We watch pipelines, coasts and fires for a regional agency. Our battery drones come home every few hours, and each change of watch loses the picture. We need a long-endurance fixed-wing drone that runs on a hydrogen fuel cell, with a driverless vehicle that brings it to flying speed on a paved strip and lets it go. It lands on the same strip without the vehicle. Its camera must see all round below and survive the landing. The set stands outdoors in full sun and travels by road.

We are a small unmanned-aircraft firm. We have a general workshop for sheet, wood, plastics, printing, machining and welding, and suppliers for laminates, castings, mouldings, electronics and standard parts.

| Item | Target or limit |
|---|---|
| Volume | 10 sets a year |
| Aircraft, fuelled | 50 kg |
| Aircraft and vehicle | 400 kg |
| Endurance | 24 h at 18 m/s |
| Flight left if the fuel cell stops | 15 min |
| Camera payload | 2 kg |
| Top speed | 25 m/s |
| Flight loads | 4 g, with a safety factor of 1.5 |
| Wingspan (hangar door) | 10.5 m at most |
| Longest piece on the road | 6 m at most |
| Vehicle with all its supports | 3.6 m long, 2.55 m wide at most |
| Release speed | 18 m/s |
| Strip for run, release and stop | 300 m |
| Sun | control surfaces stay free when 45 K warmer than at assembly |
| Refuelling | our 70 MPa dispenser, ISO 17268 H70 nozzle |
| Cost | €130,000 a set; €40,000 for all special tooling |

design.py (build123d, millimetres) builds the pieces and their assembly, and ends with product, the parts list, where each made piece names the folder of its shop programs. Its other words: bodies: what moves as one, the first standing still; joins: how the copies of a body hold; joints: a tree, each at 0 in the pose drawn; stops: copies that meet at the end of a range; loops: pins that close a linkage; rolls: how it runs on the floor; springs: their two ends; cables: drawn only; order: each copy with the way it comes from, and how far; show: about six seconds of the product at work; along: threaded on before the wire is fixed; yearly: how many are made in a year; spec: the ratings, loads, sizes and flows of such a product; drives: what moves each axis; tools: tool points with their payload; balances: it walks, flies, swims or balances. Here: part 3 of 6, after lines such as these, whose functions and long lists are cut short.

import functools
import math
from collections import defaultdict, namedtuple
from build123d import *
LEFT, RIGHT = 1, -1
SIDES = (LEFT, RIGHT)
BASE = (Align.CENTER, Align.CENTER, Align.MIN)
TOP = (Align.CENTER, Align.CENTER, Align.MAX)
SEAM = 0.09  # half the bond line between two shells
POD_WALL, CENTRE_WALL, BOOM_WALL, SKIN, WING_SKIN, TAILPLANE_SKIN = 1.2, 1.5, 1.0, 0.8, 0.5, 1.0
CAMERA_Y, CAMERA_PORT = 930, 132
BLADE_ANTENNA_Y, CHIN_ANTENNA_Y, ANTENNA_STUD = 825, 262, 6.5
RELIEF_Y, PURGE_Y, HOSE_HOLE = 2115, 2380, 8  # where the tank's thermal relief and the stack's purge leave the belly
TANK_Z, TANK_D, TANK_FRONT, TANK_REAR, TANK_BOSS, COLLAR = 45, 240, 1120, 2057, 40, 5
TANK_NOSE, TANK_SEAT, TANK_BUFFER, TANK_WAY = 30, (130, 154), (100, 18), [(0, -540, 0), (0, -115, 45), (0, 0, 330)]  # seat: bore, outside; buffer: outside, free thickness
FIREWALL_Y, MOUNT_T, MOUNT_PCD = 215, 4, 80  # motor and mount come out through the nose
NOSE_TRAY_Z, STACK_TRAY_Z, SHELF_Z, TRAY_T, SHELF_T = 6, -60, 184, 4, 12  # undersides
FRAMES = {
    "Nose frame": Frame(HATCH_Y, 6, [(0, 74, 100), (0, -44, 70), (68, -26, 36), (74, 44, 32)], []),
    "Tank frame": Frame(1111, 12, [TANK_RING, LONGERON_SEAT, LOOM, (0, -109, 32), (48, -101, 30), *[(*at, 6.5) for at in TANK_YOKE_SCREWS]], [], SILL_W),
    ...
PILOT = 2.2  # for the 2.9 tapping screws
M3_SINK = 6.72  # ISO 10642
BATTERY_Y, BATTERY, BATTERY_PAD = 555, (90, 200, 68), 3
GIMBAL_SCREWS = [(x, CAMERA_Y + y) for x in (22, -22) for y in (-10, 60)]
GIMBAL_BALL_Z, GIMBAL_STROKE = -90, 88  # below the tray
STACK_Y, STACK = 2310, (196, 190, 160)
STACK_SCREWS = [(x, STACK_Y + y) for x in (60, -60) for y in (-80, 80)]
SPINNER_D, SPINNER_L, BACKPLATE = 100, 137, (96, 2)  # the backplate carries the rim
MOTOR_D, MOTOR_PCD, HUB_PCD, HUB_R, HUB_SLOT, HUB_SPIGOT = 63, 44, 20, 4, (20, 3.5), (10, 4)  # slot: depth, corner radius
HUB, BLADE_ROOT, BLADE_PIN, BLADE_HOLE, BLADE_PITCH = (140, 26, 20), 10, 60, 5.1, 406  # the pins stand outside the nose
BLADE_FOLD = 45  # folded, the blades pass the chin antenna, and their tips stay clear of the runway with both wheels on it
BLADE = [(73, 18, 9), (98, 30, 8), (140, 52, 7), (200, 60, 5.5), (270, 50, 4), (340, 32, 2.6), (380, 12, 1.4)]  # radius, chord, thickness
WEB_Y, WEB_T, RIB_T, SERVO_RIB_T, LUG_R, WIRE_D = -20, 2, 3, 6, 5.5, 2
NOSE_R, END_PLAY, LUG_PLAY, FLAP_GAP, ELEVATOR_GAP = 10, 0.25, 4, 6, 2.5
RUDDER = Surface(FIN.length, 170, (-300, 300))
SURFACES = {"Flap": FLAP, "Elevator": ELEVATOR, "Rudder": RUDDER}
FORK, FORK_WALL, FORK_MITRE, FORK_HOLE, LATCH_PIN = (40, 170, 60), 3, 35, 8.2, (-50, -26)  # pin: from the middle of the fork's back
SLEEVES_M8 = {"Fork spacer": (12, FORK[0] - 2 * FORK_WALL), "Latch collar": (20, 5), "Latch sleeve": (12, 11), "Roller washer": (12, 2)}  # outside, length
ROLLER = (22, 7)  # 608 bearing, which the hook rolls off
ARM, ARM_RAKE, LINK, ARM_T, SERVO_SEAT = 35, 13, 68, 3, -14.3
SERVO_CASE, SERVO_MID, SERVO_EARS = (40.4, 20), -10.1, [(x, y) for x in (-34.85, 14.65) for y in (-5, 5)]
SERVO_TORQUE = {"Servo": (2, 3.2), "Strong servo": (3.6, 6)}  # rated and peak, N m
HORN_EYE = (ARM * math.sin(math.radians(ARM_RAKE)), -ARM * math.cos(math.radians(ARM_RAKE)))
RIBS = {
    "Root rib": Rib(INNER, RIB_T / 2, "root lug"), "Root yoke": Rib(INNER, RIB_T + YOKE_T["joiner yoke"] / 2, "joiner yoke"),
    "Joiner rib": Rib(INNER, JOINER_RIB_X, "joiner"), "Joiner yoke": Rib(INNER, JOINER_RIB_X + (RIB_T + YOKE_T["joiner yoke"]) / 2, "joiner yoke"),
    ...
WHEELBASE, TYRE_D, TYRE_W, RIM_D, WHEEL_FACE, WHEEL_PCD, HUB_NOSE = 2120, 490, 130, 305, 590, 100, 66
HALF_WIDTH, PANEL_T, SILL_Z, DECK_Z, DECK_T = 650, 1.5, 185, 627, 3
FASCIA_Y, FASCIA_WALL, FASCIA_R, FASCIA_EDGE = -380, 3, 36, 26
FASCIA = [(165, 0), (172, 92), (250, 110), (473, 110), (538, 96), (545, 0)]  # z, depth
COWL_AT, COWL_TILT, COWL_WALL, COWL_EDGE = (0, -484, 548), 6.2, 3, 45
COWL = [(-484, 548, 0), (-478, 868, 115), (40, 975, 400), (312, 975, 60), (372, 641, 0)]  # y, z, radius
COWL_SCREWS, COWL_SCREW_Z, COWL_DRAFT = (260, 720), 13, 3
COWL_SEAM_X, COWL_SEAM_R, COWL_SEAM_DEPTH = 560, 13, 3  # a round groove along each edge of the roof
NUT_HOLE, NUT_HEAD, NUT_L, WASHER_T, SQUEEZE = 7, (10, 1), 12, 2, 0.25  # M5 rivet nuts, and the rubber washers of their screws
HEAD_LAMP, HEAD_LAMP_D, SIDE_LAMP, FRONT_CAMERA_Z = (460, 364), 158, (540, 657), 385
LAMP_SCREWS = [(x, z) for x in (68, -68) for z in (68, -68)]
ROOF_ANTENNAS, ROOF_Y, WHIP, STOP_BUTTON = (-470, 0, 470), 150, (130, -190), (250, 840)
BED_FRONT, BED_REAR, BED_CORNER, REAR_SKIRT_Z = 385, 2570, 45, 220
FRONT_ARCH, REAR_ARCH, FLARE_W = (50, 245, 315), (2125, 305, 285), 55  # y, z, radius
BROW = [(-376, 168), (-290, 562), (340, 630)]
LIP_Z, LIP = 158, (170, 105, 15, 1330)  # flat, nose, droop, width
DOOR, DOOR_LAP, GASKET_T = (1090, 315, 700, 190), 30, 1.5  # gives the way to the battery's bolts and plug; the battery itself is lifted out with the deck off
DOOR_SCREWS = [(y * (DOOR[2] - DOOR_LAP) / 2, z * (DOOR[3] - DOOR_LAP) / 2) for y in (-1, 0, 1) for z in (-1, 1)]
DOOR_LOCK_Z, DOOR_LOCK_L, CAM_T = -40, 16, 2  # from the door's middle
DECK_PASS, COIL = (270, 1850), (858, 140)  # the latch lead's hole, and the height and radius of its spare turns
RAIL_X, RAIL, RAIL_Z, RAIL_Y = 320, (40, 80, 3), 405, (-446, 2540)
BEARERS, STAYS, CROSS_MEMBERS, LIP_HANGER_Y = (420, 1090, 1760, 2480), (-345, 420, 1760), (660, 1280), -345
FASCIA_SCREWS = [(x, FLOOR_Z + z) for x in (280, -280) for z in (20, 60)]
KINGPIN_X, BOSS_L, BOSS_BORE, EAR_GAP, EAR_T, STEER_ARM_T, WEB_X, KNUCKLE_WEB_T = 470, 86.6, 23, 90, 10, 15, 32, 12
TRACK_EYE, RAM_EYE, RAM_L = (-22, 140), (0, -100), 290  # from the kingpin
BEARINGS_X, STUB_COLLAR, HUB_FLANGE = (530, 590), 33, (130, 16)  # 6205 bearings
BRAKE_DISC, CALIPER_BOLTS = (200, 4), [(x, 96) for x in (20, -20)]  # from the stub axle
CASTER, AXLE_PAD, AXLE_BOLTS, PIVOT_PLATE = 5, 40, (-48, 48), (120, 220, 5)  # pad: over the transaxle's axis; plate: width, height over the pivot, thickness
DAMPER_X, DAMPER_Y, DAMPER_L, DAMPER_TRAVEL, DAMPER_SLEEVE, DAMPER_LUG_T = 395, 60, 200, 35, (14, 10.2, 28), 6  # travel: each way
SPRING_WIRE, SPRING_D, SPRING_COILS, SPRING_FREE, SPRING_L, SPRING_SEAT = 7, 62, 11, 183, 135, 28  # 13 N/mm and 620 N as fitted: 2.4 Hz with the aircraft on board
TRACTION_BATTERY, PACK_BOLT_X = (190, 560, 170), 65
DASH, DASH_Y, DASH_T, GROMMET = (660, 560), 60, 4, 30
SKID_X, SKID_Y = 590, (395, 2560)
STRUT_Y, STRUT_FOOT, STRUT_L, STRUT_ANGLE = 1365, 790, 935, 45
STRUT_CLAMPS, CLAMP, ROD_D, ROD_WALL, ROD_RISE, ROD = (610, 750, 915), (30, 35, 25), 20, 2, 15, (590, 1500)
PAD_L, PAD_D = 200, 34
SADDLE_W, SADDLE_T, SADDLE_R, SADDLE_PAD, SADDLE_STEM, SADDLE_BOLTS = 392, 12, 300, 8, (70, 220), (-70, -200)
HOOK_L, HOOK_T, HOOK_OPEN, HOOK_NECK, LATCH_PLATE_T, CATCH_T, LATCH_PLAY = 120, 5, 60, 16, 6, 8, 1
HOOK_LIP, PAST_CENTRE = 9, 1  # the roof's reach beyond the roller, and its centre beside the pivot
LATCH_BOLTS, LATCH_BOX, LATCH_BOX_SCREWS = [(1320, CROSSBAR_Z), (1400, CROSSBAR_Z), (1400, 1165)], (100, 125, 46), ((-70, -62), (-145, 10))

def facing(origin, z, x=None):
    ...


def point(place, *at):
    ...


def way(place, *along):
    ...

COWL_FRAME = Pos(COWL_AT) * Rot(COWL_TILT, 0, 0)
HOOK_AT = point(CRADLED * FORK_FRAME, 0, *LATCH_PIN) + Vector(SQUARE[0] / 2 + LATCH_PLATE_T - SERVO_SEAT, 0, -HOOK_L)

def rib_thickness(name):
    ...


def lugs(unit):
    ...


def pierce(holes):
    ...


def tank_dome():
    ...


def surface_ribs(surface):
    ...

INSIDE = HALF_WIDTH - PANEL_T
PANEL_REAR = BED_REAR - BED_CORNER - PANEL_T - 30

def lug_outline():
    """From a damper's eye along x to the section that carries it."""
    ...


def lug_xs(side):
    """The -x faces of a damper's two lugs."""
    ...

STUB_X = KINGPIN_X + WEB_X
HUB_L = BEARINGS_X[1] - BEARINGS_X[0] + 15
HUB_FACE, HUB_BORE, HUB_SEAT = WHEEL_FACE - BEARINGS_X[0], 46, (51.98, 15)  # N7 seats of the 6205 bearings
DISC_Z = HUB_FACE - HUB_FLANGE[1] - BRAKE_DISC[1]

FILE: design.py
def cowl_rim(y):
    return COWL_AT[2] + (y - COWL_AT[1]) * math.tan(math.radians(COWL_TILT))


def cowl_screws():
    return [(COWL_FRAME * cowl_side(LEFT, y, COWL_SCREW_Z, COWL_WALL / 2)).position for y in COWL_SCREWS]


def make_side_panel():
    rear, tabs = PANEL_REAR, cowl_screws()
    with BuildPart() as panel:
        with BuildSketch():
            Polygon((FASCIA_Y + 0.3, FASCIA[0][0]), (FRONT_ARCH[0], FASCIA[0][0]), (FRONT_ARCH[0], SILL_Z), (REAR_ARCH[0], SILL_Z), (REAR_ARCH[0], REAR_SKIRT_Z), (rear, REAR_SKIRT_Z), (rear, DECK_Z),
                    (COWL[-1][0], DECK_Z), (COWL[-1][0], cowl_rim(COWL[-1][0]) - 1), (FASCIA_Y + 0.3, cowl_rim(FASCIA_Y) - 1), align=None)
            for tab in tabs:  # these reach up inside the cowl
                with Locations((tab.Y, tab.Z - 8)):
                    RectangleRounded(50, 44, 6)
                with Locations((tab.Y, tab.Z)):
                    Circle(NUT_HOLE / 2, mode=Mode.SUBTRACT)
            for y, z, r in (FRONT_ARCH, REAR_ARCH):
                with Locations((y, z - 150)):
                    SlotCenterToCenter(300, 2 * (r + PANEL_T) + 0.2, rotation=90, mode=Mode.SUBTRACT)
            with Locations(DOOR[:2]):
                RectangleRounded(DOOR[2] - 2 * DOOR_LAP, DOOR[3] - 2 * DOOR_LAP, 15, mode=Mode.SUBTRACT)
                with Locations(*DOOR_SCREWS):
                    Circle(NUT_HOLE / 2, mode=Mode.SUBTRACT)
        extrude(amount=PANEL_T)
    return panel.part


def make_battery_door():
    with BuildPart() as door:
        with BuildSketch():
            RectangleRounded(*DOOR[2:], 12)
            with Locations(*DOOR_SCREWS):
                Circle(2.75, mode=Mode.SUBTRACT)
            with Locations((0, DOOR_LOCK_Z)):
                Circle(10.1, mode=Mode.SUBTRACT)
        extrude(amount=PANEL_T)
    return door.part


def make_door_gasket():
    with BuildPart() as gasket:
        with BuildSketch():
            RectangleRounded(DOOR[2] - 4, DOOR[3] - 4, 10)
            RectangleRounded(DOOR[2] - 2 * DOOR_LAP, DOOR[3] - 2 * DOOR_LAP, 15, mode=Mode.SUBTRACT)
            with Locations(*DOOR_SCREWS):
                Circle(NUT_HEAD[0] / 2 + 0.5, mode=Mode.SUBTRACT)
        extrude(amount=GASKET_T)
    return gasket.part


def make_deck():
    with BuildPart() as deck:
        with BuildSketch() as plan:
            with Locations((0, (BED_FRONT + BED_REAR) / 2)):
                Rectangle(2 * HALF_WIDTH, BED_REAR - BED_FRONT)
            fillet(plan.vertices().group_by(Axis.Y)[-1], BED_CORNER + PANEL_T)
            with Locations(*[(side * SKID_X, y) for side in SIDES for y in BEARERS]):
                Circle(4.5, mode=Mode.SUBTRACT)
            with Locations(DECK_PASS):
                Circle(GROMMET / 2, mode=Mode.SUBTRACT)
        extrude(amount=DECK_T)
    return deck.part


Strip = namedtuple("Strip", "t wide legs bends")  # flats along x, and between them the bends: angle upward, inner radius
BROW_LEGS = [math.dist(*BROW[k:k + 2]) for k in (0, 1)]
BROW_ANGLES = [math.degrees(math.atan2(b[1] - a[1], b[0] - a[0])) for a, b in zip(BROW, BROW[1:])]
STRIPS = {
    "Front lip": Strip(3, LIP[3], LIP[:2], [(-LIP[2], 4)]),
    "Rear panel": Strip(PANEL_T, DECK_Z - REAR_SKIRT_Z, (30, 2 * (INSIDE - BED_CORNER), 30), [(90, BED_CORNER), (90, BED_CORNER)]),
    "Front arch flare": Strip(PANEL_T, FLARE_W, (60, 60), [(180, FRONT_ARCH[2])]),
    "Rear arch flare": Strip(PANEL_T, FLARE_W, (85, 85), [(180, REAR_ARCH[2])]),
    "Fender brow": Strip(PANEL_T, 22, [leg - 28 for leg in BROW_LEGS], [(round(BROW_ANGLES[0] - BROW_ANGLES[1]), 40)])}


def make_strip(name):
    """Bent sheet: its first flat lies on z = 0 from the origin along +x."""
    t, wide, legs, bends = STRIPS[name]
    with BuildPart() as strip:
        at = Location()
        for k, leg in enumerate(legs):
            with Locations(at):
                Box(leg, wide, t, align=(Align.MIN, Align.CENTER, Align.MIN))
            at = at * Pos(leg, 0, 0)
            if k < len(bends):
                angle, r = bends[k]
                centre = t + r if angle > 0 else -r
                end = at * Pos(0, 0, t / 2) * Face.make_rect(wide, t, Plane.YZ)
                revolve(end, Axis(point(at, 0, 0, centre), way(at, 0, -angle, 0)), abs(angle))
                at = at * Pos(0, 0, centre) * Rot(0, -angle, 0) * Pos(0, 0, -centre)
    return strip.part


def cowl_outline():
    """The cowl's inner face from the side, in its own frame: y, z, radius."""
    return [(*tuple(point(COWL_FRAME.inverse(), 0, y, z))[1:], r) for y, z, r in COWL]


def cowl_profile(out):
    corners = cowl_outline()
    below = [Vector(a[:2]) + (Vector(a[:2]) - Vector(b[:2])) * 0.2 for a, b in ((corners[0], corners[1]), (corners[-1], corners[-2]))]
    with BuildSketch(Plane.YZ) as side:
        Polygon(below[1], *[corner[:2] for corner in corners[-2:0:-1]], below[0], align=None)
        for y, z, r in corners[1:-1]:
            fillet(side.vertices().sort_by_distance((y, z))[0], r)
        if out:
            offset(amount=out, kind=Kind.INTERSECTION)
    return side.sketch


def cowl_seam():
    """The middle line of a groove, which runs out on the tangents of both shoulders."""
    roof = Wire([edge for edge in cowl_profile(COWL_SEAM_R - COWL_SEAM_DEPTH).edges() if edge.center().Z > 200]).trim(0.06, 0.94)
    return Wire([Edge.make_line(roof @ 0 - (roof % 0) * 60, roof @ 0), *roof.edges(), Edge.make_line(roof @ 1, roof @ 1 + (roof % 1) * 60)])


def cowl_body(out):
    profile, seam = cowl_profile(out), cowl_seam()
    groove = Solid.sweep(Face(Wire.make_circle(COWL_SEAM_R - out, Plane(seam @ 0, x_dir=(1, 0, 0), z_dir=seam % 0))), seam)
    with BuildPart() as body:
        extrude(profile, amount=HALF_WIDTH + 50, both=True)
        for hand in SIDES:
            split(bisect_by=Plane(Pos(hand * (HALF_WIDTH + 2), 0, 0) * Rot(0, -hand * COWL_DRAFT, 0) * facing((hand * out, 0, 0), (hand, 0, 0))), keep=Keep.BOTTOM)
        fillet([edge for edge in body.edges() if abs(edge.center().X) > HALF_WIDTH / 2 and edge.center().Z > 0], COWL_EDGE + out)
        split(bisect_by=Plane.XY, keep=Keep.TOP)
        with Locations(*[(hand * COWL_SEAM_X, 0, 0) for hand in SIDES]):
            add(groove, mode=Mode.SUBTRACT)
    return body.part


def on_cowl(face, x, y_or_z, out):
    """A place on the cowl's front (0), slope (1) or roof (2), in its own frame, z outward."""
    (y0, z0, _), (y1, z1, _) = COWL[face:face + 2]
    share = (y_or_z - z0) / (z1 - z0) if face == 0 else (y_or_z - y0) / (y1 - y0)
    return COWL_FRAME.inverse() * facing((x, y0 + share * (y1 - y0), z0 + share * (z1 - z0)), (0, z0 - z1, y1 - y0), (1, 0, 0)) * Pos(0, 0, out)


def cowl_side(side, y, z, out):
    """A place on the cowl's side, so far outside its inner face."""
    return Pos(side * (HALF_WIDTH + 2), y, 0) * Rot(0, -side * COWL_DRAFT, 0) * facing((side * out, 0, z), (side, 0, 0))


def stop_button_place(out):
    return cowl_side(LEFT, *tuple(point(COWL_FRAME.inverse(), 0, *STOP_BUTTON))[1:], out)


def cowl_holes():
    return [*[(cowl_side(side, y, COWL_SCREW_Z, 0), 6) for side in SIDES for y in COWL_SCREWS], *[(on_cowl(0, side * SIDE_LAMP[0], SIDE_LAMP[1], 0), 12.2) for side in SIDES],
            *[(on_cowl(2, x, ROOF_Y, 0), 12.2) for x in ROOF_ANTENNAS], (on_cowl(1, *WHIP, 0), ANTENNA_STUD), (stop_button_place(0), 22.3)]


def make_cowl():
    outer, room = cowl_body(COWL_WALL), cowl_body(0)
    with BuildPart() as cowl:
        add(outer)
        add(room, mode=Mode.SUBTRACT)
        pierce(cowl_holes())
    return cowl.part


def fascia_body(wall, rim=0):
    """The moulded nose under the cowl: x across, y up, z forward from its rim."""
    with BuildPart() as body:
        with BuildSketch(Plane.YZ) as side:
            Polygon((FASCIA[0][0] - 1, -13), (FASCIA[-1][0] + 1, -13), *FASCIA[-2:0:-1], align=None)
            fillet([corner for corner in side.vertices() if corner.Y > 0], FASCIA_R)
            if wall:
                offset(amount=-wall)
        extrude(amount=HALF_WIDTH + 10, both=True)
        for hand in SIDES:
            split(bisect_by=Plane(Pos(hand * HALF_WIDTH, 0, 0) * Rot(0, -hand * COWL_DRAFT, 0) * facing((-hand * wall, 0, 0), (hand, 0, 0))), keep=Keep.BOTTOM)
        fillet([edge for edge in body.edges() if abs(edge.center().X) > HALF_WIDTH / 2 and edge.center().Z > 0], FASCIA_EDGE - wall)
        split(bisect_by=Plane.XY.offset(rim), keep=Keep.TOP)
    return body.part


FASCIA_FRONT = FASCIA[2][1]
HEAD_LAMP_HOLE = HEAD_LAMP_D + 2
FASCIA_FRAME = Pos(0, FASCIA_Y, 0) * Rot(90, 0, 0)


def lamp_screws():
    return [(side * HEAD_LAMP[0] + x, HEAD_LAMP[1] + z) for side in SIDES for x, z in LAMP_SCREWS]


def fascia_holes():
    return [(Pos(x, z, FASCIA_FRONT - FASCIA_WALL), d) for x, z, d in (*[(*at, 6) for at in FASCIA_SCREWS + lamp_screws()], (0, FRONT_CAMERA_Z, 20.2))]


def make_fascia():
    outer, room = fascia_body(0), fascia_body(FASCIA_WALL)
    with BuildPart() as fascia:
        add(outer)
        add(room, mode=Mode.SUBTRACT)
        with Locations(*[(side * HEAD_LAMP[0], HEAD_LAMP[1], FASCIA_FRONT) for side in SIDES]):
            Hole(HEAD_LAMP_HOLE / 2, 10)
        pierce(fascia_holes())
    return fascia.part


# ======== Cradle fittings
def make_saddle():
    """Its origin is the hollow of its pad."""
    half, (stem, deep) = SADDLE_W / 2, SADDLE_STEM
    with BuildPart() as saddle:
        with BuildSketch() as outline:
            Polygon((stem / 2, -deep), (stem / 2, -90), (half - 50, -50), (half + 4, 20), (half - 30, 58), (30 - half, 58), (-half - 4, 20), (50 - half, -50), (-stem / 2, -90), (-stem / 2, -deep), align=None)
            fillet([corner for corner in outline.vertices() if corner.Y < 50], 16)
            with Locations((0, SADDLE_R)):
                Circle(SADDLE_R + SADDLE_PAD, mode=Mode.SUBTRACT)
            with Locations(*[(0, z) for z in SADDLE_BOLTS]):
                Circle(4.5, mode=Mode.SUBTRACT)
        extrude(amount=SADDLE_T)
    return saddle.part


def make_saddle_pad():
    with BuildPart() as pad:
        with BuildSketch():
            with Locations((0, SADDLE_R)):
                Circle(SADDLE_R + SADDLE_PAD - 0.05)
                Circle(SADDLE_R, mode=Mode.SUBTRACT)
            Rectangle(SADDLE_W - 50, 160, mode=Mode.INTERSECT)
        extrude(amount=SADDLE_T)
    return pad.part


def make_strut_clamp():
    wide, high, long = CLAMP
    with BuildPart() as clamp:
        with Locations((high / 2, 0, 0)):
            Box(high, wide, long)
        with Locations((ROD_RISE, 0, 0)):
            Hole(ROD_D / 2 + 0.1)
        with Locations(facing((high, 0, 0), (1, 0, 0))):
            Hole(3, high - ROD_RISE)  # M6
    return clamp.part


def make_strut_rod():
    with BuildPart() as rod:
        Cylinder(ROD_D / 2, ROD[1] - ROD[0], align=BASE)
        Hole(ROD_D / 2 - ROD_WALL)
    return rod.part


def make_strut_head():
    """The tee under the wing: its bar lies along x, over the rod's end."""
    socket = Pos(0, 0, -8) * Rot(0, STRUT_ANGLE, 0)
    with BuildPart() as head:
        Cylinder(PAD_D / 2 - 3, PAD_L, rotation=(0, 90, 0))
        fillet(head.edges().filter_by(GeomType.CIRCLE), 8)
        with Locations(socket):
            Cylinder(ROD_D / 2 + 3, 45, align=TOP)
            Cylinder(ROD_D / 2 + 0.08, 80, align=TOP, mode=Mode.SUBTRACT)
        split(bisect_by=Plane.XY.offset(9), keep=Keep.BOTTOM)
    return head.part


def make_head_pad():
    with BuildPart() as pad:
        with BuildSketch():
            SlotOverall(PAD_L - 10, 21)
        extrude(amount=SADDLE_PAD)
    return pad.part


def latch_flat(y, z):
    """A place on the cradle's side, in the latch plate's sketch."""
    return z - HOOK_AT.Z, HOOK_AT.Y - y


def make_latch_plate():
    bolts = [latch_flat(*at) for at in LATCH_BOLTS]
    with BuildPart() as plate:
        with BuildSketch() as outline:
            top, low, rear = bolts[0][0] + 18, bolts[2][0] - 18, bolts[2][1] - 18
            Polygon((top, rear), (top, 26), (-165, 26), (-165, -70), (low, rear + 40), (low, rear), (-150, rear), (-110, -85), (-10, -85), (12, rear), align=None)
            fillet(outline.vertices(), 8)
            with Locations(*bolts):
                Circle(4.5, mode=Mode.SUBTRACT)
            Circle(3, mode=Mode.SUBTRACT)  # M6
            with Locations((SERVO_MID - LINK, 0)):
                Rectangle(SERVO_CASE[0] + 0.5, SERVO_CASE[1] + 0.5, mode=Mode.SUBTRACT)
            with Locations(*[(y - LINK, z) for y, z in SERVO_EARS], *LATCH_BOX_SCREWS):
                Circle(PILOT / 2 + 0.1, mode=Mode.SUBTRACT)
        extrude(amount=LATCH_PLATE_T)
    return plate.part


def make_latch_catch():
    """Its slot takes the latch pin's sleeve: the floor carries the aircraft, and the flanks push and brake it."""
    bolts, slot = [latch_flat(*at) for at in LATCH_BOLTS[:2]], SLEEVES_M8["Latch sleeve"][0] + LATCH_PLAY
    with BuildPart() as catch:
        with BuildSketch() as outline:
            top, low, rear, tip = bolts[0][0] + 16, bolts[0][0] - 16, bolts[1][1] - 16, HOOK_L + 16
            Polygon((-14, 14), (-14, -14), (low, -56), (low, rear), (top, rear), (top, -56), (HOOK_L - 44, -26), (tip, -22), (tip, 22), (top, 24), align=None)
            fillet(outline.vertices(), 5)
            with Locations((HOOK_L + LATCH_PLAY / 2 + 20, 0)):
                SlotCenterToCenter(40, slot, mode=Mode.SUBTRACT)
            Polygon((tip - 10, slot / 2), (tip - 10, -slot / 2), (tip + 1, -slot), (tip + 1, slot), align=None, mode=Mode.SUBTRACT)
            with Locations(*bolts):
                Circle(4.5, mode=Mode.SUBTRACT)
            Circle(4.1, mode=Mode.SUBTRACT)
        extrude(amount=CATCH_T)
    return catch.part


def make_latch_hook():
    """Shown open. Shut, its stem stands upright; its roof is an arc past centre, so that lift draws it shut."""
    roof, back = HOOK_L + ROLLER[0] / 2 + LATCH_PLAY, ROLLER[0] / 2 + 2 * LATCH_PLAY
    throat, lip = ((math.sqrt(roof ** 2 - (y - PAST_CENTRE) ** 2), y) for y in (back, -HOOK_LIP))
    with BuildPart() as hook:
        with BuildSketch() as outline:
            with BuildLine(Rot(0, 0, HOOK_OPEN)):
                RadiusArc(throat, lip, roof)
                Polyline(lip, (roof + 8, -HOOK_LIP), (roof + HOOK_NECK, 6), (roof + HOOK_NECK, back + HOOK_NECK - 8), (roof + 8, back + HOOK_NECK),
                         (HOOK_L - 20, back + HOOK_NECK), (0, 11), (0, -11), (HOOK_L - 34, 0), (HOOK_L - 12, back), throat)
            make_face()
            fillet([corner for corner in outline.vertices() if Vector(corner).length > 50], 2.5)
            Circle(12)
            Polygon((-9, 0), (HORN_EYE[0] - 5.8, HORN_EYE[1]), (HORN_EYE[0] + 5.8, HORN_EYE[1]), (9, 0), align=None)
            with Locations(HORN_EYE):
                Circle(6)
                Circle(1.5, mode=Mode.SUBTRACT)  # M3
            Circle(4.05, mode=Mode.SUBTRACT)
        extrude(amount=HOOK_T)
    return hook.part


def make_latch_box():
    """The cover of the latch's servo, open toward the hook; it stands on the plate's sketch."""
    wide, long, high = LATCH_BOX
    with BuildPart() as box:
        with Locations((-42 - long / 2, 24 - wide / 2, 0)):
            Box(long, wide, high, align=BASE)
            fillet(box.edges().filter_by(Axis.Z), 6)
            with Locations((2, 0, 0)):
                Box(long, wide - 4, high - 2, align=BASE, mode=Mode.SUBTRACT)
        with Locations(*LATCH_BOX_SCREWS):
            Cylinder(5, high, align=BASE)
            Hole(1.6)
            with Locations((0, 0, 3)):
                Cylinder(3.3, high, align=BASE, mode=Mode.SUBTRACT)
    return box.part


# ======== Standard parts
CAP_HEAD = {3: (5.5, 3), 4: (7, 4), 5: (8.5, 5), 6: (10, 6), 8: (13, 8)}
HEX_HEAD = {8: (13, 5.3), 10: (16, 6.4), 12: (18, 7.5)}
LOCK_NUT = {3: (5.5, 2.4, 4), 4: (7, 3.2, 5), 5: (8, 4.7, 6.2), 8: (13, 6.8, 9.2), 10: (16, 8.4, 11.4), 12: (18, 10.8, 14.4)}


def make_cap_screw(d, long):
    head, high = CAP_HEAD[d]
    with BuildPart() as screw:
        Cylinder(head / 2, high, align=BASE)
        Cylinder(d / 2, long, align=TOP)
        with BuildSketch(Plane.XY.offset(high)):
            RegularPolygon(0.4 * d, 6, major_radius=False)
        extrude(amount=-0.55 * high, mode=Mode.SUBTRACT)
    return screw.part


def make_button_screw(d, long):
    with BuildPart() as screw:
        Cone(0.95 * d, d / 2, 0.55 * d, align=BASE)
        Cylinder(d / 2, long, align=TOP)
    return screw.part


def make_sunk_screw(long):
    with BuildPart() as screw:
        Cone(1.5, M3_SINK / 2, M3_SINK / 2 - 1.5, align=TOP)
        Cylinder(1.5, long, align=TOP)
    return screw.part


def make_hex_bolt(d, long):
    with BuildPart() as bolt:
        with BuildSketch():
            RegularPolygon(HEX_HEAD[d][0] / 2, 6, major_radius=False)
        extrude(amount=HEX_HEAD[d][1])
        Cylinder(d / 2, long, align=TOP)
    return bolt.part


def make_tapping_screw(d, long):
    with BuildPart() as screw:
        Cylinder(0.95 * d, 0.83 * d, align=BASE)
        fillet(screw.edges().sort_by(Axis.Z)[-1], 0.33 * d)
        Cylinder(d / 2, long - 0.8 * d, align=TOP)
        with Locations((0, 0, -long)):
            Cone(0.1 * d, d / 2, 0.8 * d, align=BASE)
    return screw.part


def make_lock_nut(d):
    flats, high, whole = LOCK_NUT[d]
    with BuildPart() as nut:
        with BuildSketch():
            RegularPolygon(flats / 2, 6, major_radius=False)
        extrude(amount=high)
        Cylinder(0.47 * flats, whole, align=BASE)
        Hole(d / 2)
    return nut.part


def make_panel_nut(d, flats, high):
    with BuildPart() as nut:
        with BuildSketch():
            RegularPolygon(flats / 2, 6, major_radius=False)
            Circle(d / 2, mode=Mode.SUBTRACT)
        extrude(amount=high)
    return nut.part

def make_shoulder_screw(d, long, thread, reach, head):
    with BuildPart() as screw:
        Cylinder(d / 2, long, align=BASE)
        Cylinder(thread / 2, reach, align=TOP)
        with Locations((0, 0, long)):
            Cylinder(head / 2, 0.45 * head, align=BASE)
        with BuildSketch(Plane.XY.offset(long + 0.45 * head)):
            RegularPolygon(d / 4, 6, major_radius=False)
        extrude(amount=-0.25 * head, mode=Mode.SUBTRACT)
    return screw.part


def make_ring(d, bore, long, align=BASE):
    """Washers, spacers, inserts, pins, bearing rings and carbon tubes."""
    with BuildPart() as ring:
        Cylinder(d / 2, long, align=align)
        if bore:
            Hole(bore / 2)
    return ring.part


def make_sleeve(name):
    d, long = SLEEVES_M8[name]
    return make_ring(d, FORK_HOLE, long)


def tube_length(tube):
    return math.dist(tube.start, tube.end)


def make_tube(tube):
    return make_ring(tube.d, tube.bore, tube_length(tube))


def make_flanged(d, bore, long, flange, thick):
    """Bushes and plugs: the flange stands on z = 0, the body goes down."""
    with BuildPart() as piece:
        Cylinder(flange / 2, thick, align=BASE)
        Cylinder(d / 2, long, align=TOP)
        if bore:
            Hole(bore / 2)
    return piece.part


def make_rivet_nut():
    """As sold: setting folds its neck behind the sheet"""
    with BuildPart() as nut:
        Cylinder(NUT_HEAD[0] / 2, NUT_HEAD[1], align=BASE)
        Cylinder(NUT_HOLE / 2, NUT_L, align=TOP)
        with Locations((0, 0, NUT_HEAD[1])):
            CounterBoreHole(2.5, 2.8, 7.5)
    return nut.part


def make_hose_grommet():
    with BuildPart() as grommet:
        Cylinder(HOSE_HOLE / 2, CENTRE_WALL, align=TOP)
        with Locations((0, 0, 0), (0, 0, -CENTRE_WALL - 1.8)):
            Cylinder(6, 1.8, align=BASE)
        Hole(2.5)
    return grommet.part


def make_tee_nut():
    with BuildPart() as nut:
        Cylinder(8.5, 1.2, align=BASE)
        Cylinder(3.25, 6.8, align=TOP)
        Hole(2.5)
    return nut.part


# ======== Bought units of the aircraft
def make_servo_case():
    with BuildPart() as case:
        with Locations((SERVO_MID, 0, 10)):
            Box(*SERVO_CASE, 36.7, align=TOP)
        fillet(case.edges().filter_by(Axis.Z), 1)
        with BuildSketch():
            with Locations((SERVO_MID, 0)):
                RectangleRounded(54.5, 18, 1.6)
            with Locations(*SERVO_EARS):
                Circle(1.6, mode=Mode.SUBTRACT)
        extrude(amount=2.5)
        with Locations((0, 0, 10)):
            Cylinder(6.5, 1.6, align=BASE)
        with Locations((0, 0, 11.6)):
            Hole(3, 6)
    return case.part


def make_servo_arm():
    """The 25-tooth output with its clamped aluminium arm."""
    face = ARM_T / 2 - SERVO_SEAT
    with BuildPart() as arm:
        with BuildSketch(Plane.XY.offset(face)):
            Polygon((0, -5), (ARM, -3.9), (ARM, 3.9), (0, 5), align=None)
            Circle(6)
            with Locations((ARM, 0)):
                Circle(4)
                Circle(1.5, mode=Mode.SUBTRACT)
        extrude(amount=-ARM_T)
        with Locations((0, 0, 5.7)):
            Cylinder(2.95, face - 4.2, align=BASE)
    return arm.part


def make_ball_link():
    with BuildPart() as link:
        with Locations(facing((3.5, 0, 0), (1, 0, 0))):
            Cylinder(2.7, 16.5, align=BASE)
        Cylinder(4.5, 5.8)
        Hole(2.03)
        with Locations(facing((20, 0, 0), (1, 0, 0))):
            Hole(1.5, 12)
    return link.part


MOTOR_L = FIREWALL_Y - SPINNER_L


def make_motor_base():
    with BuildPart() as base:
        Cylinder(MOTOR_D / 2 - 2, 10, align=BASE)
        Cylinder(12, MOTOR_L - 10, align=BASE)
        Hole(5.03)
        with PolarLocations(MOTOR_PCD / 2, 4, 45):
            Cylinder(2, 8, align=BASE, mode=Mode.SUBTRACT)
    return base.part


def make_motor_windings():
    with BuildPart() as windings:
        with BuildSketch(Plane.XY.offset(13)):
            Circle(15)
            with PolarLocations(20, 12):
                RectangleRounded(12, 8, 2)
            Circle(12, mode=Mode.SUBTRACT)
        extrude(amount=MOTOR_L - 26)
    return windings.part


def make_motor_bell():
    with BuildPart() as bell:
        with Locations((0, 0, MOTOR_L)):
            Cylinder(MOTOR_D / 2, MOTOR_L - 11, align=TOP)
        with Locations((0, 0, MOTOR_L - 9.8)):
            Cylinder(MOTOR_D / 2 - 4, MOTOR_L, align=TOP, mode=Mode.SUBTRACT)
        Cylinder(4.98, MOTOR_L + BACKPLATE[1] + 3.5, align=BASE)
        with Locations((0, 0, MOTOR_L)):
            with PolarLocations(HUB_PCD / 2, 4, 45):
                Hole(2, 10)
            with PolarLocations(21, 6):
                Hole(4.5, 10)
    return bell.part


def make_blade():
    """From its pin outward along x; z is the way of the thrust."""
    heel = BLADE_PIN - HUB[0] / 2 + HUB_SLOT[0]
    angles = [math.radians(80), *[math.atan2(BLADE_PITCH, 2 * math.pi * r) for r, _, _ in BLADE[1:]]]
    rings = [Wire([Edge.make_ellipse(chord / 2, thick / 2, Plane((r - BLADE_PIN, 0, 0), x_dir=(0, math.cos(angle), math.sin(angle)), z_dir=(1, 0, 0)))])
             for (r, chord, thick), angle in zip(BLADE, angles)]
    with BuildPart() as blade:
        with BuildSketch(Plane.XZ):
            Polygon((0, -6), (11, -9), (16, -9), (16, 9), (11, 9), (0, 6), align=None)
            Circle(heel - HUB_SLOT[1] - 0.1)
        extrude(amount=BLADE_ROOT / 2, both=True)
        with BuildSketch(Plane.XZ):  # the heel's two flats stop on the floor of the hub's slot, open and folded
            Circle(heel - 0.1)
            for turn, end in ((0, 1), (BLADE_FOLD, -1)):
                Polygon(*[(0, 0), (0, 7 * end), (-heel, 7 * end), (-heel, end)][::end], align=None, rotation=turn)
        extrude(amount=BLADE_ROOT / 2 - HUB_SLOT[1], both=True)
        with Locations(facing((0, 0, 0), (0, 1, 0))):
            Hole(BLADE_HOLE / 2)
        add(Solid.make_loft(rings))
    return blade.part


def make_tank():
    """Along z from its front shoulder; the neck is M18 x 1.5."""
    long, r, dome = TANK_REAR - TANK_FRONT, *tank_dome()[-1]
    with BuildPart() as tank:
        with BuildSketch(Plane.XZ):
            with BuildLine():
                Polyline((28, 0), (TANK_BOSS / 2, 0), (TANK_BOSS / 2, -TANK_NOSE), (0, -TANK_NOSE), (0, 20), (20, 20))
                Bezier(*tank_dome())
                Line((r, dome), (r, long - dome))
                Bezier(*[(x, long - z) for x, z in reversed(tank_dome())])
                Polyline((28, long), (TANK_BOSS / 2, long), (TANK_BOSS / 2, long + 20), (9, long + 20), (9, long - 20), (20, long - 20))
                Bezier((20, long - 20), (75, long - 22), (r - 14, long - 52), (r - 14, long - dome))
                Line((r - 14, long - dome), (r - 14, dome))
                Bezier((r - 14, dome), (r - 14, 52), (75, 22), (20, 20))
            make_face()
        revolve(axis=Axis.Z)
    return tank.part


def make_regulator():
    with BuildPart() as regulator:
        Cylinder(9, 22, align=TOP)
        with BuildSketch():
            RegularPolygon(24, 6, major_radius=False)
        extrude(amount=52)
        with Locations((0, 0, 52)):
            Cylinder(38, 12, align=BASE)  # diaphragm of the second stage
            Cylinder(10, 16, align=BASE)
        for towards, d, long in (((-1, 0, 0), 14, 34), ((1, 0, 0), 26, 58), ((0, 1, 0), 16, 42), ((0, -1, 0), 12, 40)):  # fill union, shut-off valve, thermal relief, pressure sensor
            with Locations(facing((0, 0, 38), towards)):
                Cylinder(d / 2, long, align=BASE)
    return regulator.part


def make_fill_receptacle():
    with BuildPart() as receptacle:
        with BuildSketch():
            RegularPolygon(13.5, 6, major_radius=False)
        extrude(amount=8)
        Cylinder(12.5, 42, align=BASE)
        chamfer(receptacle.edges().sort_by(Axis.Z)[-1], 2)
        Cylinder(8, 16, align=TOP)  # M16 x 1.5
        with Locations((0, 0, 42)):
            Hole(6, 20)
    return receptacle.part


def make_fuel_cell():
    """Air-cooled stack between end plates, with its tie rods, fan shroud and feet."""
    wide, long, high = STACK
    outlet = FRAMES["Stack frame"]
    with BuildPart() as module:
        with Locations((0, -25, 6 + (high - 6) / 2)):
            Box(wide - 30, long - 62, high - 22)
            with GridLocations(14, 1, 11, 1):
                Box(8, long - 56, high - 16)
            with GridLocations(wide - 12, 1, 2, 1):
                Box(12, long - 50, high - 6)
        with Locations(*[facing((0, y, z), (1, 0, 0)) for y in (-long / 2 + 8, long / 2 - 58) for z in (12, high - 6)]):
            Cylinder(3, wide + 8)
        with Locations((0, long / 2 - 26, 6)):
            Box(wide - 4, 52, high - 10, align=BASE)
        with Locations(*[(x, 0, 0) for x in {x for x, _ in STACK_SCREWS}]):
            Box(16, long, 16, align=BASE)
        with Locations(*[(x, y - STACK_Y, 0) for x, y in STACK_SCREWS]):
            Cylinder(2, 8, align=BASE, mode=Mode.SUBTRACT)
        x, z, d = outlet.holes[2]
        with Locations(*[facing((side * x, long / 2 - 1, z - STACK_TRAY_Z - TRAY_T), (0, 1, 0)) for side in SIDES]):
            Cylinder(d / 2 + 3, outlet.y - outlet.t / 2 - STACK_Y - long / 2 + 0.5, align=BASE)
            Cylinder(d / 2, 70, align=BASE, mode=Mode.SUBTRACT)
            Cylinder(15, 30, align=BASE)
            with Locations((0, 0, 18)):
                with PolarLocations(24, 7):
                    Box(24, 16, 1.5, rotation=(35, 0, 0))
    return module.part


def make_unit(unit, hole=3.2, lug=2.5, fins=0):
    """A boxed electronic unit with a socket and a lug at each end."""
    wide, long, high = unit.size
    with BuildPart() as box:
        Box(wide, long, high, align=BASE)
        fillet(box.edges().filter_by(Axis.Z), 4)
        if fins:
            with Locations((0, 0, high)):
                with GridLocations(wide / (fins + 1), 1, fins, 1):
                    Box(0.55 * wide / (fins + 1), long, 0.25 * high, align=TOP, mode=Mode.SUBTRACT)
        with Locations(*[(end * wide / 4, end * long / 2, high / 2) for end in (-1, 1)]):
            Box(wide / 5, 8, high / 3)
        if hole:
            Box(16, long + 30, lug, align=BASE)
            with Locations(*[(0, y - unit.y, lug) for _, y in lugs(unit)]):
                Hole(hole / 2, lug)
    return box.part


def make_receiver():
    with BuildPart() as receiver:
        Cylinder(27, 15, align=BASE)
        fillet(receiver.edges().sort_by(Axis.Z)[-1], 6)
    return receiver.part


def make_battery():
    with BuildPart() as battery:
        Box(*BATTERY, align=BASE)
        fillet(battery.edges(), 4)
    return battery.part


def make_gimbal_frame():
    """Retractable camera turret; frame, carriage and yoke count from the tray's underside, z = 0."""
    with BuildPart() as frame:
        with Locations((0, 35, 0)):
            Box(60, 110, 3, align=TOP)
        with Locations(*[(x, y - CAMERA_Y, 0) for x, y in GIMBAL_SCREWS]):
            Hole(1.5)
        with Locations((0, 80, 0)):
            Box(20, 14, GIMBAL_STROKE + 30, align=TOP)
            with Locations((0, 0, -GIMBAL_STROKE - 27)):
                Box(28, 20, 3, align=TOP)
    return frame.part


def make_gimbal_carriage():
    with BuildPart() as carriage:
        with Locations((0, 0, -3)):
            with Locations((0, 42, 0)):
                Box(28, 100, 8, align=TOP)
            with Locations((0, 80, 0)):
                Box(30, 24, 24, align=TOP)
                Box(20.1, 14.1, 24, align=TOP, mode=Mode.SUBTRACT)
            Cylinder(17, 24, align=TOP)
        with Locations((0, 0, -27)):
            Cylinder(8.03, 14, align=BASE, mode=Mode.SUBTRACT)
    return carriage.part


def make_gimbal_yoke():
    with BuildPart() as yoke:
        with BuildSketch(Plane.XZ):
            Polygon((-54, GIMBAL_BALL_Z - 12), (-44, GIMBAL_BALL_Z - 12), (-44, -40), (44, -40), (44, GIMBAL_BALL_Z - 12), (54, GIMBAL_BALL_Z - 12), (54, -38), (34, -27.2), (-34, -27.2), (-54, -38), align=None)
        extrude(amount=16, both=True)
        with Locations((0, 0, -30)):
            Cylinder(8, 16.8, align=BASE)
        with Locations(facing((0, 0, GIMBAL_BALL_Z), (1, 0, 0))):
            Cylinder(6.03, 100, mode=Mode.SUBTRACT)
    return yoke.part


def make_gimbal_ball():
    with BuildPart() as ball:
        Sphere(48)
        Box(87.6, 100, 84, mode=Mode.INTERSECT)
        Cylinder(6, 99.6, rotation=(0, 90, 0))
        with Locations((0, 0, -42)):
            Cylinder(17, 5, align=BASE, mode=Mode.SUBTRACT)
    return ball.part


# ======== Bought fittings
def make_blade_antenna():
    with BuildPart() as antenna:
        for z, chord, thick in ((0, 50, 16), (106, 38, 12), (110, 30, 6)):
            with BuildSketch(Plane.XY.offset(z)):
                Ellipse(thick / 2, chord / 2)
        loft(ruled=True)
        Cylinder(3.175, 10, align=TOP)  # SMA
    return antenna.part


def make_stud_fitting(d, high, stud, reach):
    """Antennas, lamps and cameras that stand on a panel, with a stud through it."""
    with BuildPart() as fitting:
        Cylinder(d / 2, high, align=BASE)
        fillet(fitting.edges().sort_by(Axis.Z)[-1], 0.4 * min(d, 2 * high))
        Cylinder(stud / 2, reach, align=TOP)
    return fitting.part


def make_small_wheel(d, wide, bore, hub):
    with BuildPart() as wheel:
        Cylinder(d / 2, wide)
        fillet(wheel.edges().filter_by(GeomType.CIRCLE), 0.4 * wide)
        with Locations((0, 0, wide / 2), (0, 0, -wide / 2)):
            Cylinder(0.27 * d, 0.4 * wide, mode=Mode.SUBTRACT)
        Cylinder(bore, hub)
        Hole(bore / 2 + 0.04)
    return wheel.part


def make_side_lamp():
    with BuildPart() as lamp:
        Box(80, 40, 12, align=BASE)
        fillet(lamp.edges().filter_by(Axis.Z), 8)
        chamfer(lamp.edges().group_by(Axis.Z)[-1], 3)
        Cylinder(6, 20, align=TOP)
    return lamp.part


def make_head_lamp():
    r = HEAD_LAMP_D / 2
    with BuildPart() as lamp:
        with BuildSketch(Plane.XZ):
            Polygon((0, -62), (30, -62), (65, -22), (r, -FASCIA_WALL - 5), (r, 6), (r - 5, 12), (66, 12), (66, 6), (62, 6), (28, -45), (0, -45), align=None)
        revolve(axis=Axis.Z)
        with BuildSketch(Plane.XY.offset(-FASCIA_WALL)):  # its flange lies behind the panel
            RectangleRounded(HEAD_LAMP_D + 8, HEAD_LAMP_D + 8, 12)
            Circle(r - 5, mode=Mode.SUBTRACT)
            with Locations(*LAMP_SCREWS):
                Circle(2.5, mode=Mode.SUBTRACT)
        extrude(amount=-5)
    return lamp.part


def make_lamp_glass():
    with BuildPart() as glass:
        with BuildSketch(Plane.XZ):
            with BuildLine():
                Polyline((0, 20), (0, 6), (66, 6), (66, 10))
                RadiusArc((66, 10), (0, 20), -225)
            make_face()
        revolve(axis=Axis.Z)
    return glass.part


def make_stop_button():
    with BuildPart() as button:
        Cylinder(45, 2, align=BASE)  # yellow ground
        Cylinder(14.75, 13, align=BASE)
        Cylinder(11, 46, align=TOP)
    return button.part


def make_stop_head():
    with BuildPart() as head:
        with Locations((0, 0, 20)):
            Cylinder(20, 19, align=BASE)
        fillet(head.edges().sort_by(Axis.Z)[-1], 9)
        with Locations((0, 0, 13)):
            Cylinder(9, 7, align=BASE)
    return head.part


def make_door_lock():
    """The key's quarter turn isn't drawn"""
    with BuildPart() as lock:
        add(make_stud_fitting(24, 4, 20, DOOR_LOCK_L))
        with Locations((0, 0, 4)):
            Box(2, 9, 8, align=TOP, mode=Mode.SUBTRACT)
        with Locations(Pos(0, 0, -DOOR_LOCK_L) * OVER):
            Hole(2, 10)
    return lock.part


def make_lock_cam():  # it reaches behind the side panel
    reach, crank = DOOR[3] / 2 - DOOR_LAP + DOOR_LOCK_Z, DOOR_LOCK_L - NUT_HEAD[1] - 2 * PANEL_T
    with BuildPart() as cam:
        with BuildSketch(Plane.YZ):
            Polygon((9, 0), (9, -CAM_T), (5 - reach, -CAM_T), (5 - reach, crank - CAM_T), (-reach - 6, crank - CAM_T), (-reach - 6, crank), (5 + CAM_T - reach, crank), (5 + CAM_T - reach, 0), align=None)
        extrude(amount=9, both=True)
        Hole(2.25)
    return cam.part


# ======== Bought units of the vehicle; wheels count z outward from the hub's face
TYRE_MID = HALF_WIDTH - TYRE_W / 2 - WHEEL_FACE


def make_tyre():
    with BuildPart() as tyre:
        with BuildSketch(Plane.XZ) as section:
            bead, side, tread, half = RIM_D / 2, RIM_D / 2 + 45, TYRE_D / 2, TYRE_W / 2
            Polygon(*[(r, TYRE_MID + z) for r, z in ((bead, 15 - half), (side, -half - 2), (tread, 8 - half), (tread, half - 8), (side, half + 2), (bead, half - 15))], align=None)
            fillet([corner for corner in section.vertices() if corner.X > bead + 1], 24)
            with Locations(*[(tread, TYRE_MID + z) for z in (-22, 0, 22)]):
                Rectangle(12, 6, mode=Mode.SUBTRACT)
            with Locations((bead + 30, TYRE_MID)):
                RectangleRounded(96, TYRE_W - 46, 20, mode=Mode.SUBTRACT)
        revolve(axis=Axis.Z)
    return tyre.part


def make_rim():
    bead, half = RIM_D / 2, TYRE_W / 2 - 15
    with BuildPart() as rim:
        with BuildSketch(Plane.XZ):
            Polygon((HUB_NOSE / 2 + 0.1, 0), (72, 0), (95, 22), (122, 18), (bead - 4, 0), (bead - 4, TYRE_MID - half), (bead, TYRE_MID - half), (bead, TYRE_MID + half), (bead + 6, TYRE_MID + half + 8), (bead + 2, TYRE_MID + half + 10),
                    (bead - 4, TYRE_MID + half + 2), (bead - 4, 6), (123, 23), (93, 27), (70, 5), (HUB_NOSE / 2 + 0.1, 5), align=None)
        revolve(axis=Axis.Z)
        with PolarLocations(WHEEL_PCD / 2, 4, 45):
            Hole(6.5)
        with PolarLocations(112, 8):
            Hole(14)
    return rim.part


def make_hub_cap():
    with BuildPart() as cap:
        Cylinder(HUB_NOSE / 2 + 2.5, 34, align=BASE)
        fillet(cap.edges().sort_by(Axis.Z)[-1], 14)
        Cylinder(HUB_NOSE / 2 - 0.4, 20, align=BASE, mode=Mode.SUBTRACT)
    return cap.part


def make_transaxle():
    with BuildPart() as axle:
        with Locations(Rot(0, 90, 0)):
            Cylinder(30, 2 * (WHEEL_FACE - HUB_FLANGE[1] - 0.2))
            with Locations(*[(0, 0, side * (WHEEL_FACE - HUB_FLANGE[1] - 25.2)) for side in SIDES]):
                Cylinder(92, 50)  # drum brakes
        with BuildSketch(Plane.YZ):
            Circle(92)
            with Locations((-85, 15)):
                SlotCenterToCenter(170, 150, rotation=-10)
        extrude(amount=60, both=True)
        with Locations(facing((60, -170, 30), (1, 0, 0))):
            Cylinder(80, 190, align=BASE)  # motor
            Cylinder(58, 228, align=BASE)  # spring brake and encoder
        with Locations(*[(side * RAIL_X, 0, AXLE_PAD) for side in SIDES]):
            Box(60, 126, 16, align=TOP)
            with Locations(*[(0, y, 0) for y in AXLE_BOLTS]):
                Hole(5, 16)
        for x in lug_xs(LEFT) + lug_xs(RIGHT):
            extrude(across(x, DAMPER_Y, 0, along=FORE) * lug_outline(), amount=DAMPER_LUG_T, dir=(1, 0, 0))
        with Locations(*[facing((side * WHEEL_FACE, 0, 0), (side, 0, 0)) for side in SIDES]):
            Hole(14.03, WHEEL_FACE - 40)
    return axle.part


def make_half_shaft():
    with BuildPart() as shaft:
        Cylinder(HUB_FLANGE[0] / 2, HUB_FLANGE[1], align=TOP)
        Cylinder(HUB_NOSE / 2, HUB_L - HUB_FACE, align=BASE)
        Cylinder(14, WHEEL_FACE - 40.2, align=TOP)
        with PolarLocations(WHEEL_PCD / 2, 4, 45):
            Hole(6)
    return shaft.part


def make_brake_disc():
    with BuildPart() as disc:
        with BuildSketch():
            Circle(BRAKE_DISC[0] / 2)
            Circle(HUB_NOSE / 2 + 0.1, mode=Mode.SUBTRACT)
            with PolarLocations(WHEEL_PCD / 2, 4):
                Circle(4.2, mode=Mode.SUBTRACT)
        extrude(amount=BRAKE_DISC[1])
    return disc.part


def make_caliper():  # in the stub axle's frame; its piston and pads aren't drawn
    disc = BEARINGS_X[0] + DISC_Z - STUB_X
    with BuildPart() as caliper:
        with BuildSketch(Plane.XY.offset(disc - 24)):
            with Locations((0, BRAKE_DISC[0] / 2 - 6)):
                RectangleRounded(90, 48, 14)
        extrude(amount=24 + BRAKE_DISC[1] + 14)
        with BuildSketch(Plane.XY.offset(KNUCKLE_WEB_T)):
            with Locations((0, CALIPER_BOLTS[0][1])):
                SlotOverall(64, 26)
        extrude(amount=disc - 24 - KNUCKLE_WEB_T)
        with Locations((0, 0, disc + BRAKE_DISC[1] / 2)):
            Cylinder(BRAKE_DISC[0] / 2 + 3, BRAKE_DISC[1] + 1, mode=Mode.SUBTRACT)
        with Locations(*[Pos(*at, KNUCKLE_WEB_T) * OVER for at in CALIPER_BOLTS]):
            Hole(4, 20)
    return caliper.part


DAMPER_MOUTH = SPRING_SEAT + 8 + DAMPER_TRAVEL  # heights over the lower eye
DAMPER_PISTON = DAMPER_MOUTH + 8 + DAMPER_TRAVEL


def damper_eye(z):
    with Locations(across(0, 0, z)):
        Cylinder(13, DAMPER_SLEEVE[2] - 2)
        Hole(DAMPER_SLEEVE[0] / 2 + 0.03)


def make_damper_rod():  # with the spring's seat, the bump stop and the piston
    with BuildPart() as rod:
        for d, low, high in ((12, 10, DAMPER_PISTON), (SPRING_D, SPRING_SEAT - 6, SPRING_SEAT), (34, SPRING_SEAT, SPRING_SEAT + 8), (29.9, DAMPER_PISTON, DAMPER_PISTON + 10)):
            with Locations((0, 0, low)):
                Cylinder(d / 2, high - low, align=BASE)
        damper_eye(0)
    return rod.part


def make_damper_body():
    top = SPRING_SEAT + SPRING_L + 15
    with BuildPart() as body:
        with BuildSketch(Plane.XZ):
            Polygon((6.03, DAMPER_MOUTH), (18, DAMPER_MOUTH), (18, top - 50), (20, top - 50), (20, top), (10, top + 4), (10, DAMPER_L - 8), (0, DAMPER_L - 8),
                    (0, top - 8), (15, top - 8), (15, DAMPER_MOUTH + 8), (6.03, DAMPER_MOUTH + 8), align=None)
        revolve(axis=Axis.Z)
        damper_eye(DAMPER_L)
    return body.part


def make_rod_end():
    with BuildPart() as end:
        Cylinder(16, 12)
        with Locations(facing((12, 0, 0), (1, 0, 0))):
            Cylinder(6, 42, align=BASE)
        Sphere(11.14, mode=Mode.SUBTRACT)
    return end.part


def make_rod_end_ball():
    with BuildPart() as ball:
        Sphere(11.1)
        Box(30, 30, 16, mode=Mode.INTERSECT)
        Hole(6.02)
    return ball.part


RAM_Z, RAM_STROKE = -25, 110  # from the axle


def make_ram_housing():  # along x from its rear pin
    with BuildPart() as housing:
        with Locations(facing((24, 0, 0), (1, 0, 0))):
            Cylinder(16.5, RAM_L - RAM_STROKE / 2 - 48, align=BASE)
        with BuildSketch(Plane.YZ.offset(24)):
            with Locations((-20, 0)):
                SlotCenterToCenter(40, 42)
        extrude(amount=32)
        with Locations(facing((56, -40, 0), (1, 0, 0))):
            Cylinder(19, 90, align=BASE)
        with BuildSketch():
            with Locations((9, 0)):
                SlotCenterToCenter(18, 24)
            Circle(6.04, mode=Mode.SUBTRACT)
        extrude(amount=14.9, both=True)
        with Locations(facing((RAM_L, 0, 0), (1, 0, 0))):
            Cylinder(10.04, RAM_L - 40, align=TOP, mode=Mode.SUBTRACT)
    return housing.part


def make_ram_rod():
    with BuildPart() as rod:
        with Locations(facing((RAM_L - 8, 0, 0), (1, 0, 0))):
            Cylinder(10, RAM_L - 48 - RAM_STROKE / 2, align=TOP)
        with Locations((RAM_L, 0, -5)):
            Cylinder(13, 29.8)
            Hole(6.04)
    return rod.part


def make_traction_battery():
    with BuildPart() as pack:
        Box(*TRACTION_BATTERY, align=BASE)
        fillet(pack.edges().filter_by(Axis.Z), 15)
        span = CROSS_MEMBERS[1] - CROSS_MEMBERS[0]
        with GridLocations(2 * PACK_BOLT_X, 1, 2, 1):
            Box(50, span + 36, 5, align=BASE)
        with GridLocations(2 * PACK_BOLT_X, span, 2, 2):
            Hole(4.5)
        with Locations((0, -TRACTION_BATTERY[1] / 2, 150)):
            Box(60, 30, 30)
    return pack.part


# ======== Where the copies go, what joins them, and in which order
# Screws without a lock nut or jam nut go in with threadlocker, which is no piece
PLACES, BODIES, JOINS = defaultdict(list), defaultdict(list, vehicle=[]), []
JOINTS, LOOPS, STOPS, SPRINGS, DRIVES, ORDER = [], [], [], [], [], []
UP, DOWN, AFT, FORE = (0, 0, 1), (0, 0, -1), (0, 1, 0), (0, -1, 0)
HAND = {LEFT: "left", RIGHT: "right"}
FORWARD, REARWARD, OVER = Rot(90, 0, 0), Rot(-90, 0, 0), Rot(0, 180, 0)  # z turned forward, aft and down
AXIAL = None  # a copy that comes in along its own z


def triple(vector):
    return [round(value, 4) for value in Vector(vector)]


def join(how, copies, *others):
    JOINS.extend([copy, other, how] for copy in copies for other in others)


class Bench:
    """A group that is built aside. Places and ways count in its frame."""

    def __init__(self, name, body, frame=Location()):
        self.name, self.body, self.frame, self.steps = name, body, frame, []

    def copy(self, piece, place, body=None):
        PLACES[piece].append(self.frame * place)
        BODIES[body or self.body].append(f"{piece}-{len(PLACES[piece])}")
        return BODIES[body or self.body][-1]

    def step(self, copies, come, travel):
        self.steps.append({"put": copies, "from": triple(way(self.frame, *come)), "travel": travel} if self.steps else {"put": copies})

    def put(self, piece, places, come=AXIAL, travel=40, body=None, **joins):
        """Copies that come the same way share a step; glue=[...], weld=[...] or press=[...] name what each is joined to."""
        batches = defaultdict(list)
        for place in places if isinstance(places, list) else [places]:
            batches[tuple(triple(come or way(place, *UP)))].append(self.copy(piece, place, body))
        for direction, copies in batches.items():
            self.step(copies, direction, travel)
        copies = sum(batches.values(), [])
        for how, others in joins.items():
            join(how, copies, *others)
        return copies

    def unit(self, parts, place, come=AXIAL, travel=60):
        """A bought unit: each part with its body, and its place in the unit if it has one."""
        copies = [self.copy(piece, place * (within[0] if within else Location()), body) for piece, body, *within in parts]
        self.step(copies, come or way(place, *UP), travel)
        return copies

    def reroute(self, *moves):
        """The last step comes by several straight moves, counted from its place outward."""
        self.steps[-1] = {"put": self.steps[-1]["put"], "path": [list(move) for move in moves]}

    def take(self, group, come=UP, travel=100):
        ORDER.append({"group": group.name, "steps": group.steps})
        self.step([f"@{group.name}"], come, travel)


def joint(name, on, moves, place, axis, kind="hinge", **more):
    JOINTS.append({"name": name, "type": kind, "on": on, "moves": moves, "at": triple(place.position), "axis": triple(way(place, *axis)), **more})


def loop(bodies, place, axis):
    LOOPS.append({"between": bodies, "at": triple(place.position), "axis": triple(way(place, *axis))})


def drive(name, by, rated, peak, speed, **more):
    DRIVES.append({"joint": name, "by": by, "rated": rated, "peak": peak, "speed": speed, **more})


def across(x, y, z, side=LEFT, along=AFT):
    """A place whose z points to that side."""
    return facing((side * x, y, z), (side, 0, 0), along)


def bolt_through(bench, bolt, places, grip, nut="Lock nut M8", body=None):
    bench.put(bolt, places, travel=grip + 30, body=body)
    bench.put(nut, [place * Pos(0, 0, -grip) * OVER for place in places], travel=20, body=body)


def fit_with_nut(bench, piece, nut, place, wall):
    bench.put(piece, place)
    bench.put(nut, place * Pos(0, 0, -wall) * OVER, travel=50)


# ---- Servo linkage; hinge: the middle of the horn or hook, on its axis
def servo_type(name):
    """At 25 m/s the rudder asks 3.3 N m at full throw, and a flap 2.7."""
    return "Strong servo" if name.endswith(("flap", "rudder")) else "Servo"


def fit_servo(bench, name, hinge, side):
    seat = hinge * across(SERVO_SEAT, -LINK, 0, side)
    servo = bench.unit([(servo_type(name), None), (f"{servo_type(name)} arm", f"{name} arm", Rot(0, 0, side * (ARM_RAKE - 90)))], seat)
    bench.put("Tapping screw", [seat * Pos(*ear, 2.5) for ear in SERVO_EARS], travel=15)
    return servo


def fit_pushrod(bench, name, hinge, side, servo, throw, speed):
    eyes = [hinge * across(ARM_T / 2, HORN_EYE[0] + y, HORN_EYE[1], side) for y in (-LINK, 0)]
    rod = Bench(f"{name} pushrod", f"{name} pushrod", bench.frame * eyes[0] * Pos(0, 0, 3))
    rod.put("Pushrod", facing((10, 0, 0), (-1, 0, 0)))
    for end in (Location(), Pos(LINK, 0, 0) * Rot(0, 0, 180)):
        rod.put("Jam nut M3", end * across(20, 0, 0), way(end, -1, 0, 0), 15)
        rod.put("Ball link", end, way(end, -1, 0, 0), 15)
    bench.take(rod, way(eyes[0], *UP), 8)
    for eye, body in zip(eyes, (f"{name} arm", name)):
        bench.put("Link screw", eye, travel=12, body=body)
    joint(name, bench.body, name, bench.frame * hinge, (1, 0, 0), range=throw)
    joint(f"{name} arm", bench.body, f"{name} arm", bench.frame * hinge * Pos(0, -LINK, 0), (1, 0, 0))
    joint(f"{name} pushrod", f"{name} arm", rod.body, rod.frame, UP)
    loop([rod.body, name], rod.frame * Pos(LINK, 0, 0), UP)
    drive(name, servo, *SERVO_TORQUE[servo_type(name)], speed)


def fit_cover(bench, place, skin):
    bench.put("Servo cover", place, DOWN, glue=skin)  # held by double-sided tape, and peeled off to change the servo


def control_surface(name, kind, frame):
    surface = SURFACES[kind]
    bench, ribs, stations = Bench(name, name, frame), "Rudder" if surface is RUDDER else "Flap", surface_ribs(surface)
    lower = bench.put(f"{kind} skin", OVER * Pos(0, 0, SEAM))
    inside = bench.put(f"{ribs} rib", [across(x - RIB_T / 2, 0, 0) for x in stations], UP, glue=lower)
    horn = bench.put(f"{ribs} horn", across(-RIB_T / 2, 0, 0), UP, 60, glue=lower)
    bench.put(f"{kind} middle sleeve", across(stations[2] - RIB_T / 2, 0, 0), travel=surface.length, glue=inside[2:4])
    for side, pair in zip(SIDES, (inside[4:], inside[:2])):
        bench.put(f"{kind} end sleeve", across(stations[4] - RIB_T / 2, 0, 0, side), travel=surface.length / 2, glue=pair)
    for x, rib in zip((-RIB_T / 2 - LUG_PLAY, RIB_T / 2 + END_PLAY), inside[1:3]):
        bench.put("Thrust washer", across(surface.notches[0] + x, 0, 0), UP, 20, glue=[rib])
    bench.put(f"{kind} skin", Pos(0, 0, SEAM), glue=lower + inside + horn)
    return bench


def rib_place(name, side=LEFT):
    return across(side * RIBS[name].x - rib_thickness(name) / 2, 0, 0)


def servo_rib(bench, name, rib, hinge, side):
    group = Bench(f"{name} servo", bench.body, bench.frame)
    return group, group.put(rib, rib_place(rib, side)), fit_servo(group, name, hinge, side)


def web_place(x, panel):
    return Pos(x, WEB_Y + WEB_T, panel.hinge_z) * FORWARD


def fit_wheel(bench, name, piece, place, axle, nut, width):
    """A free wheel in a fork of that width, on a bolt along the place's x."""
    bench.put(piece, place * across(0, 0, 0), way(place, *DOWN), 80, body=name)
    bench.put(axle, place * across(width / 2, 0, 0), travel=width + 20)
    bench.put(nut, place * across(width / 2, 0, 0, RIGHT), travel=15)
    joint(name, bench.body, name, bench.frame * place, (1, 0, 0))
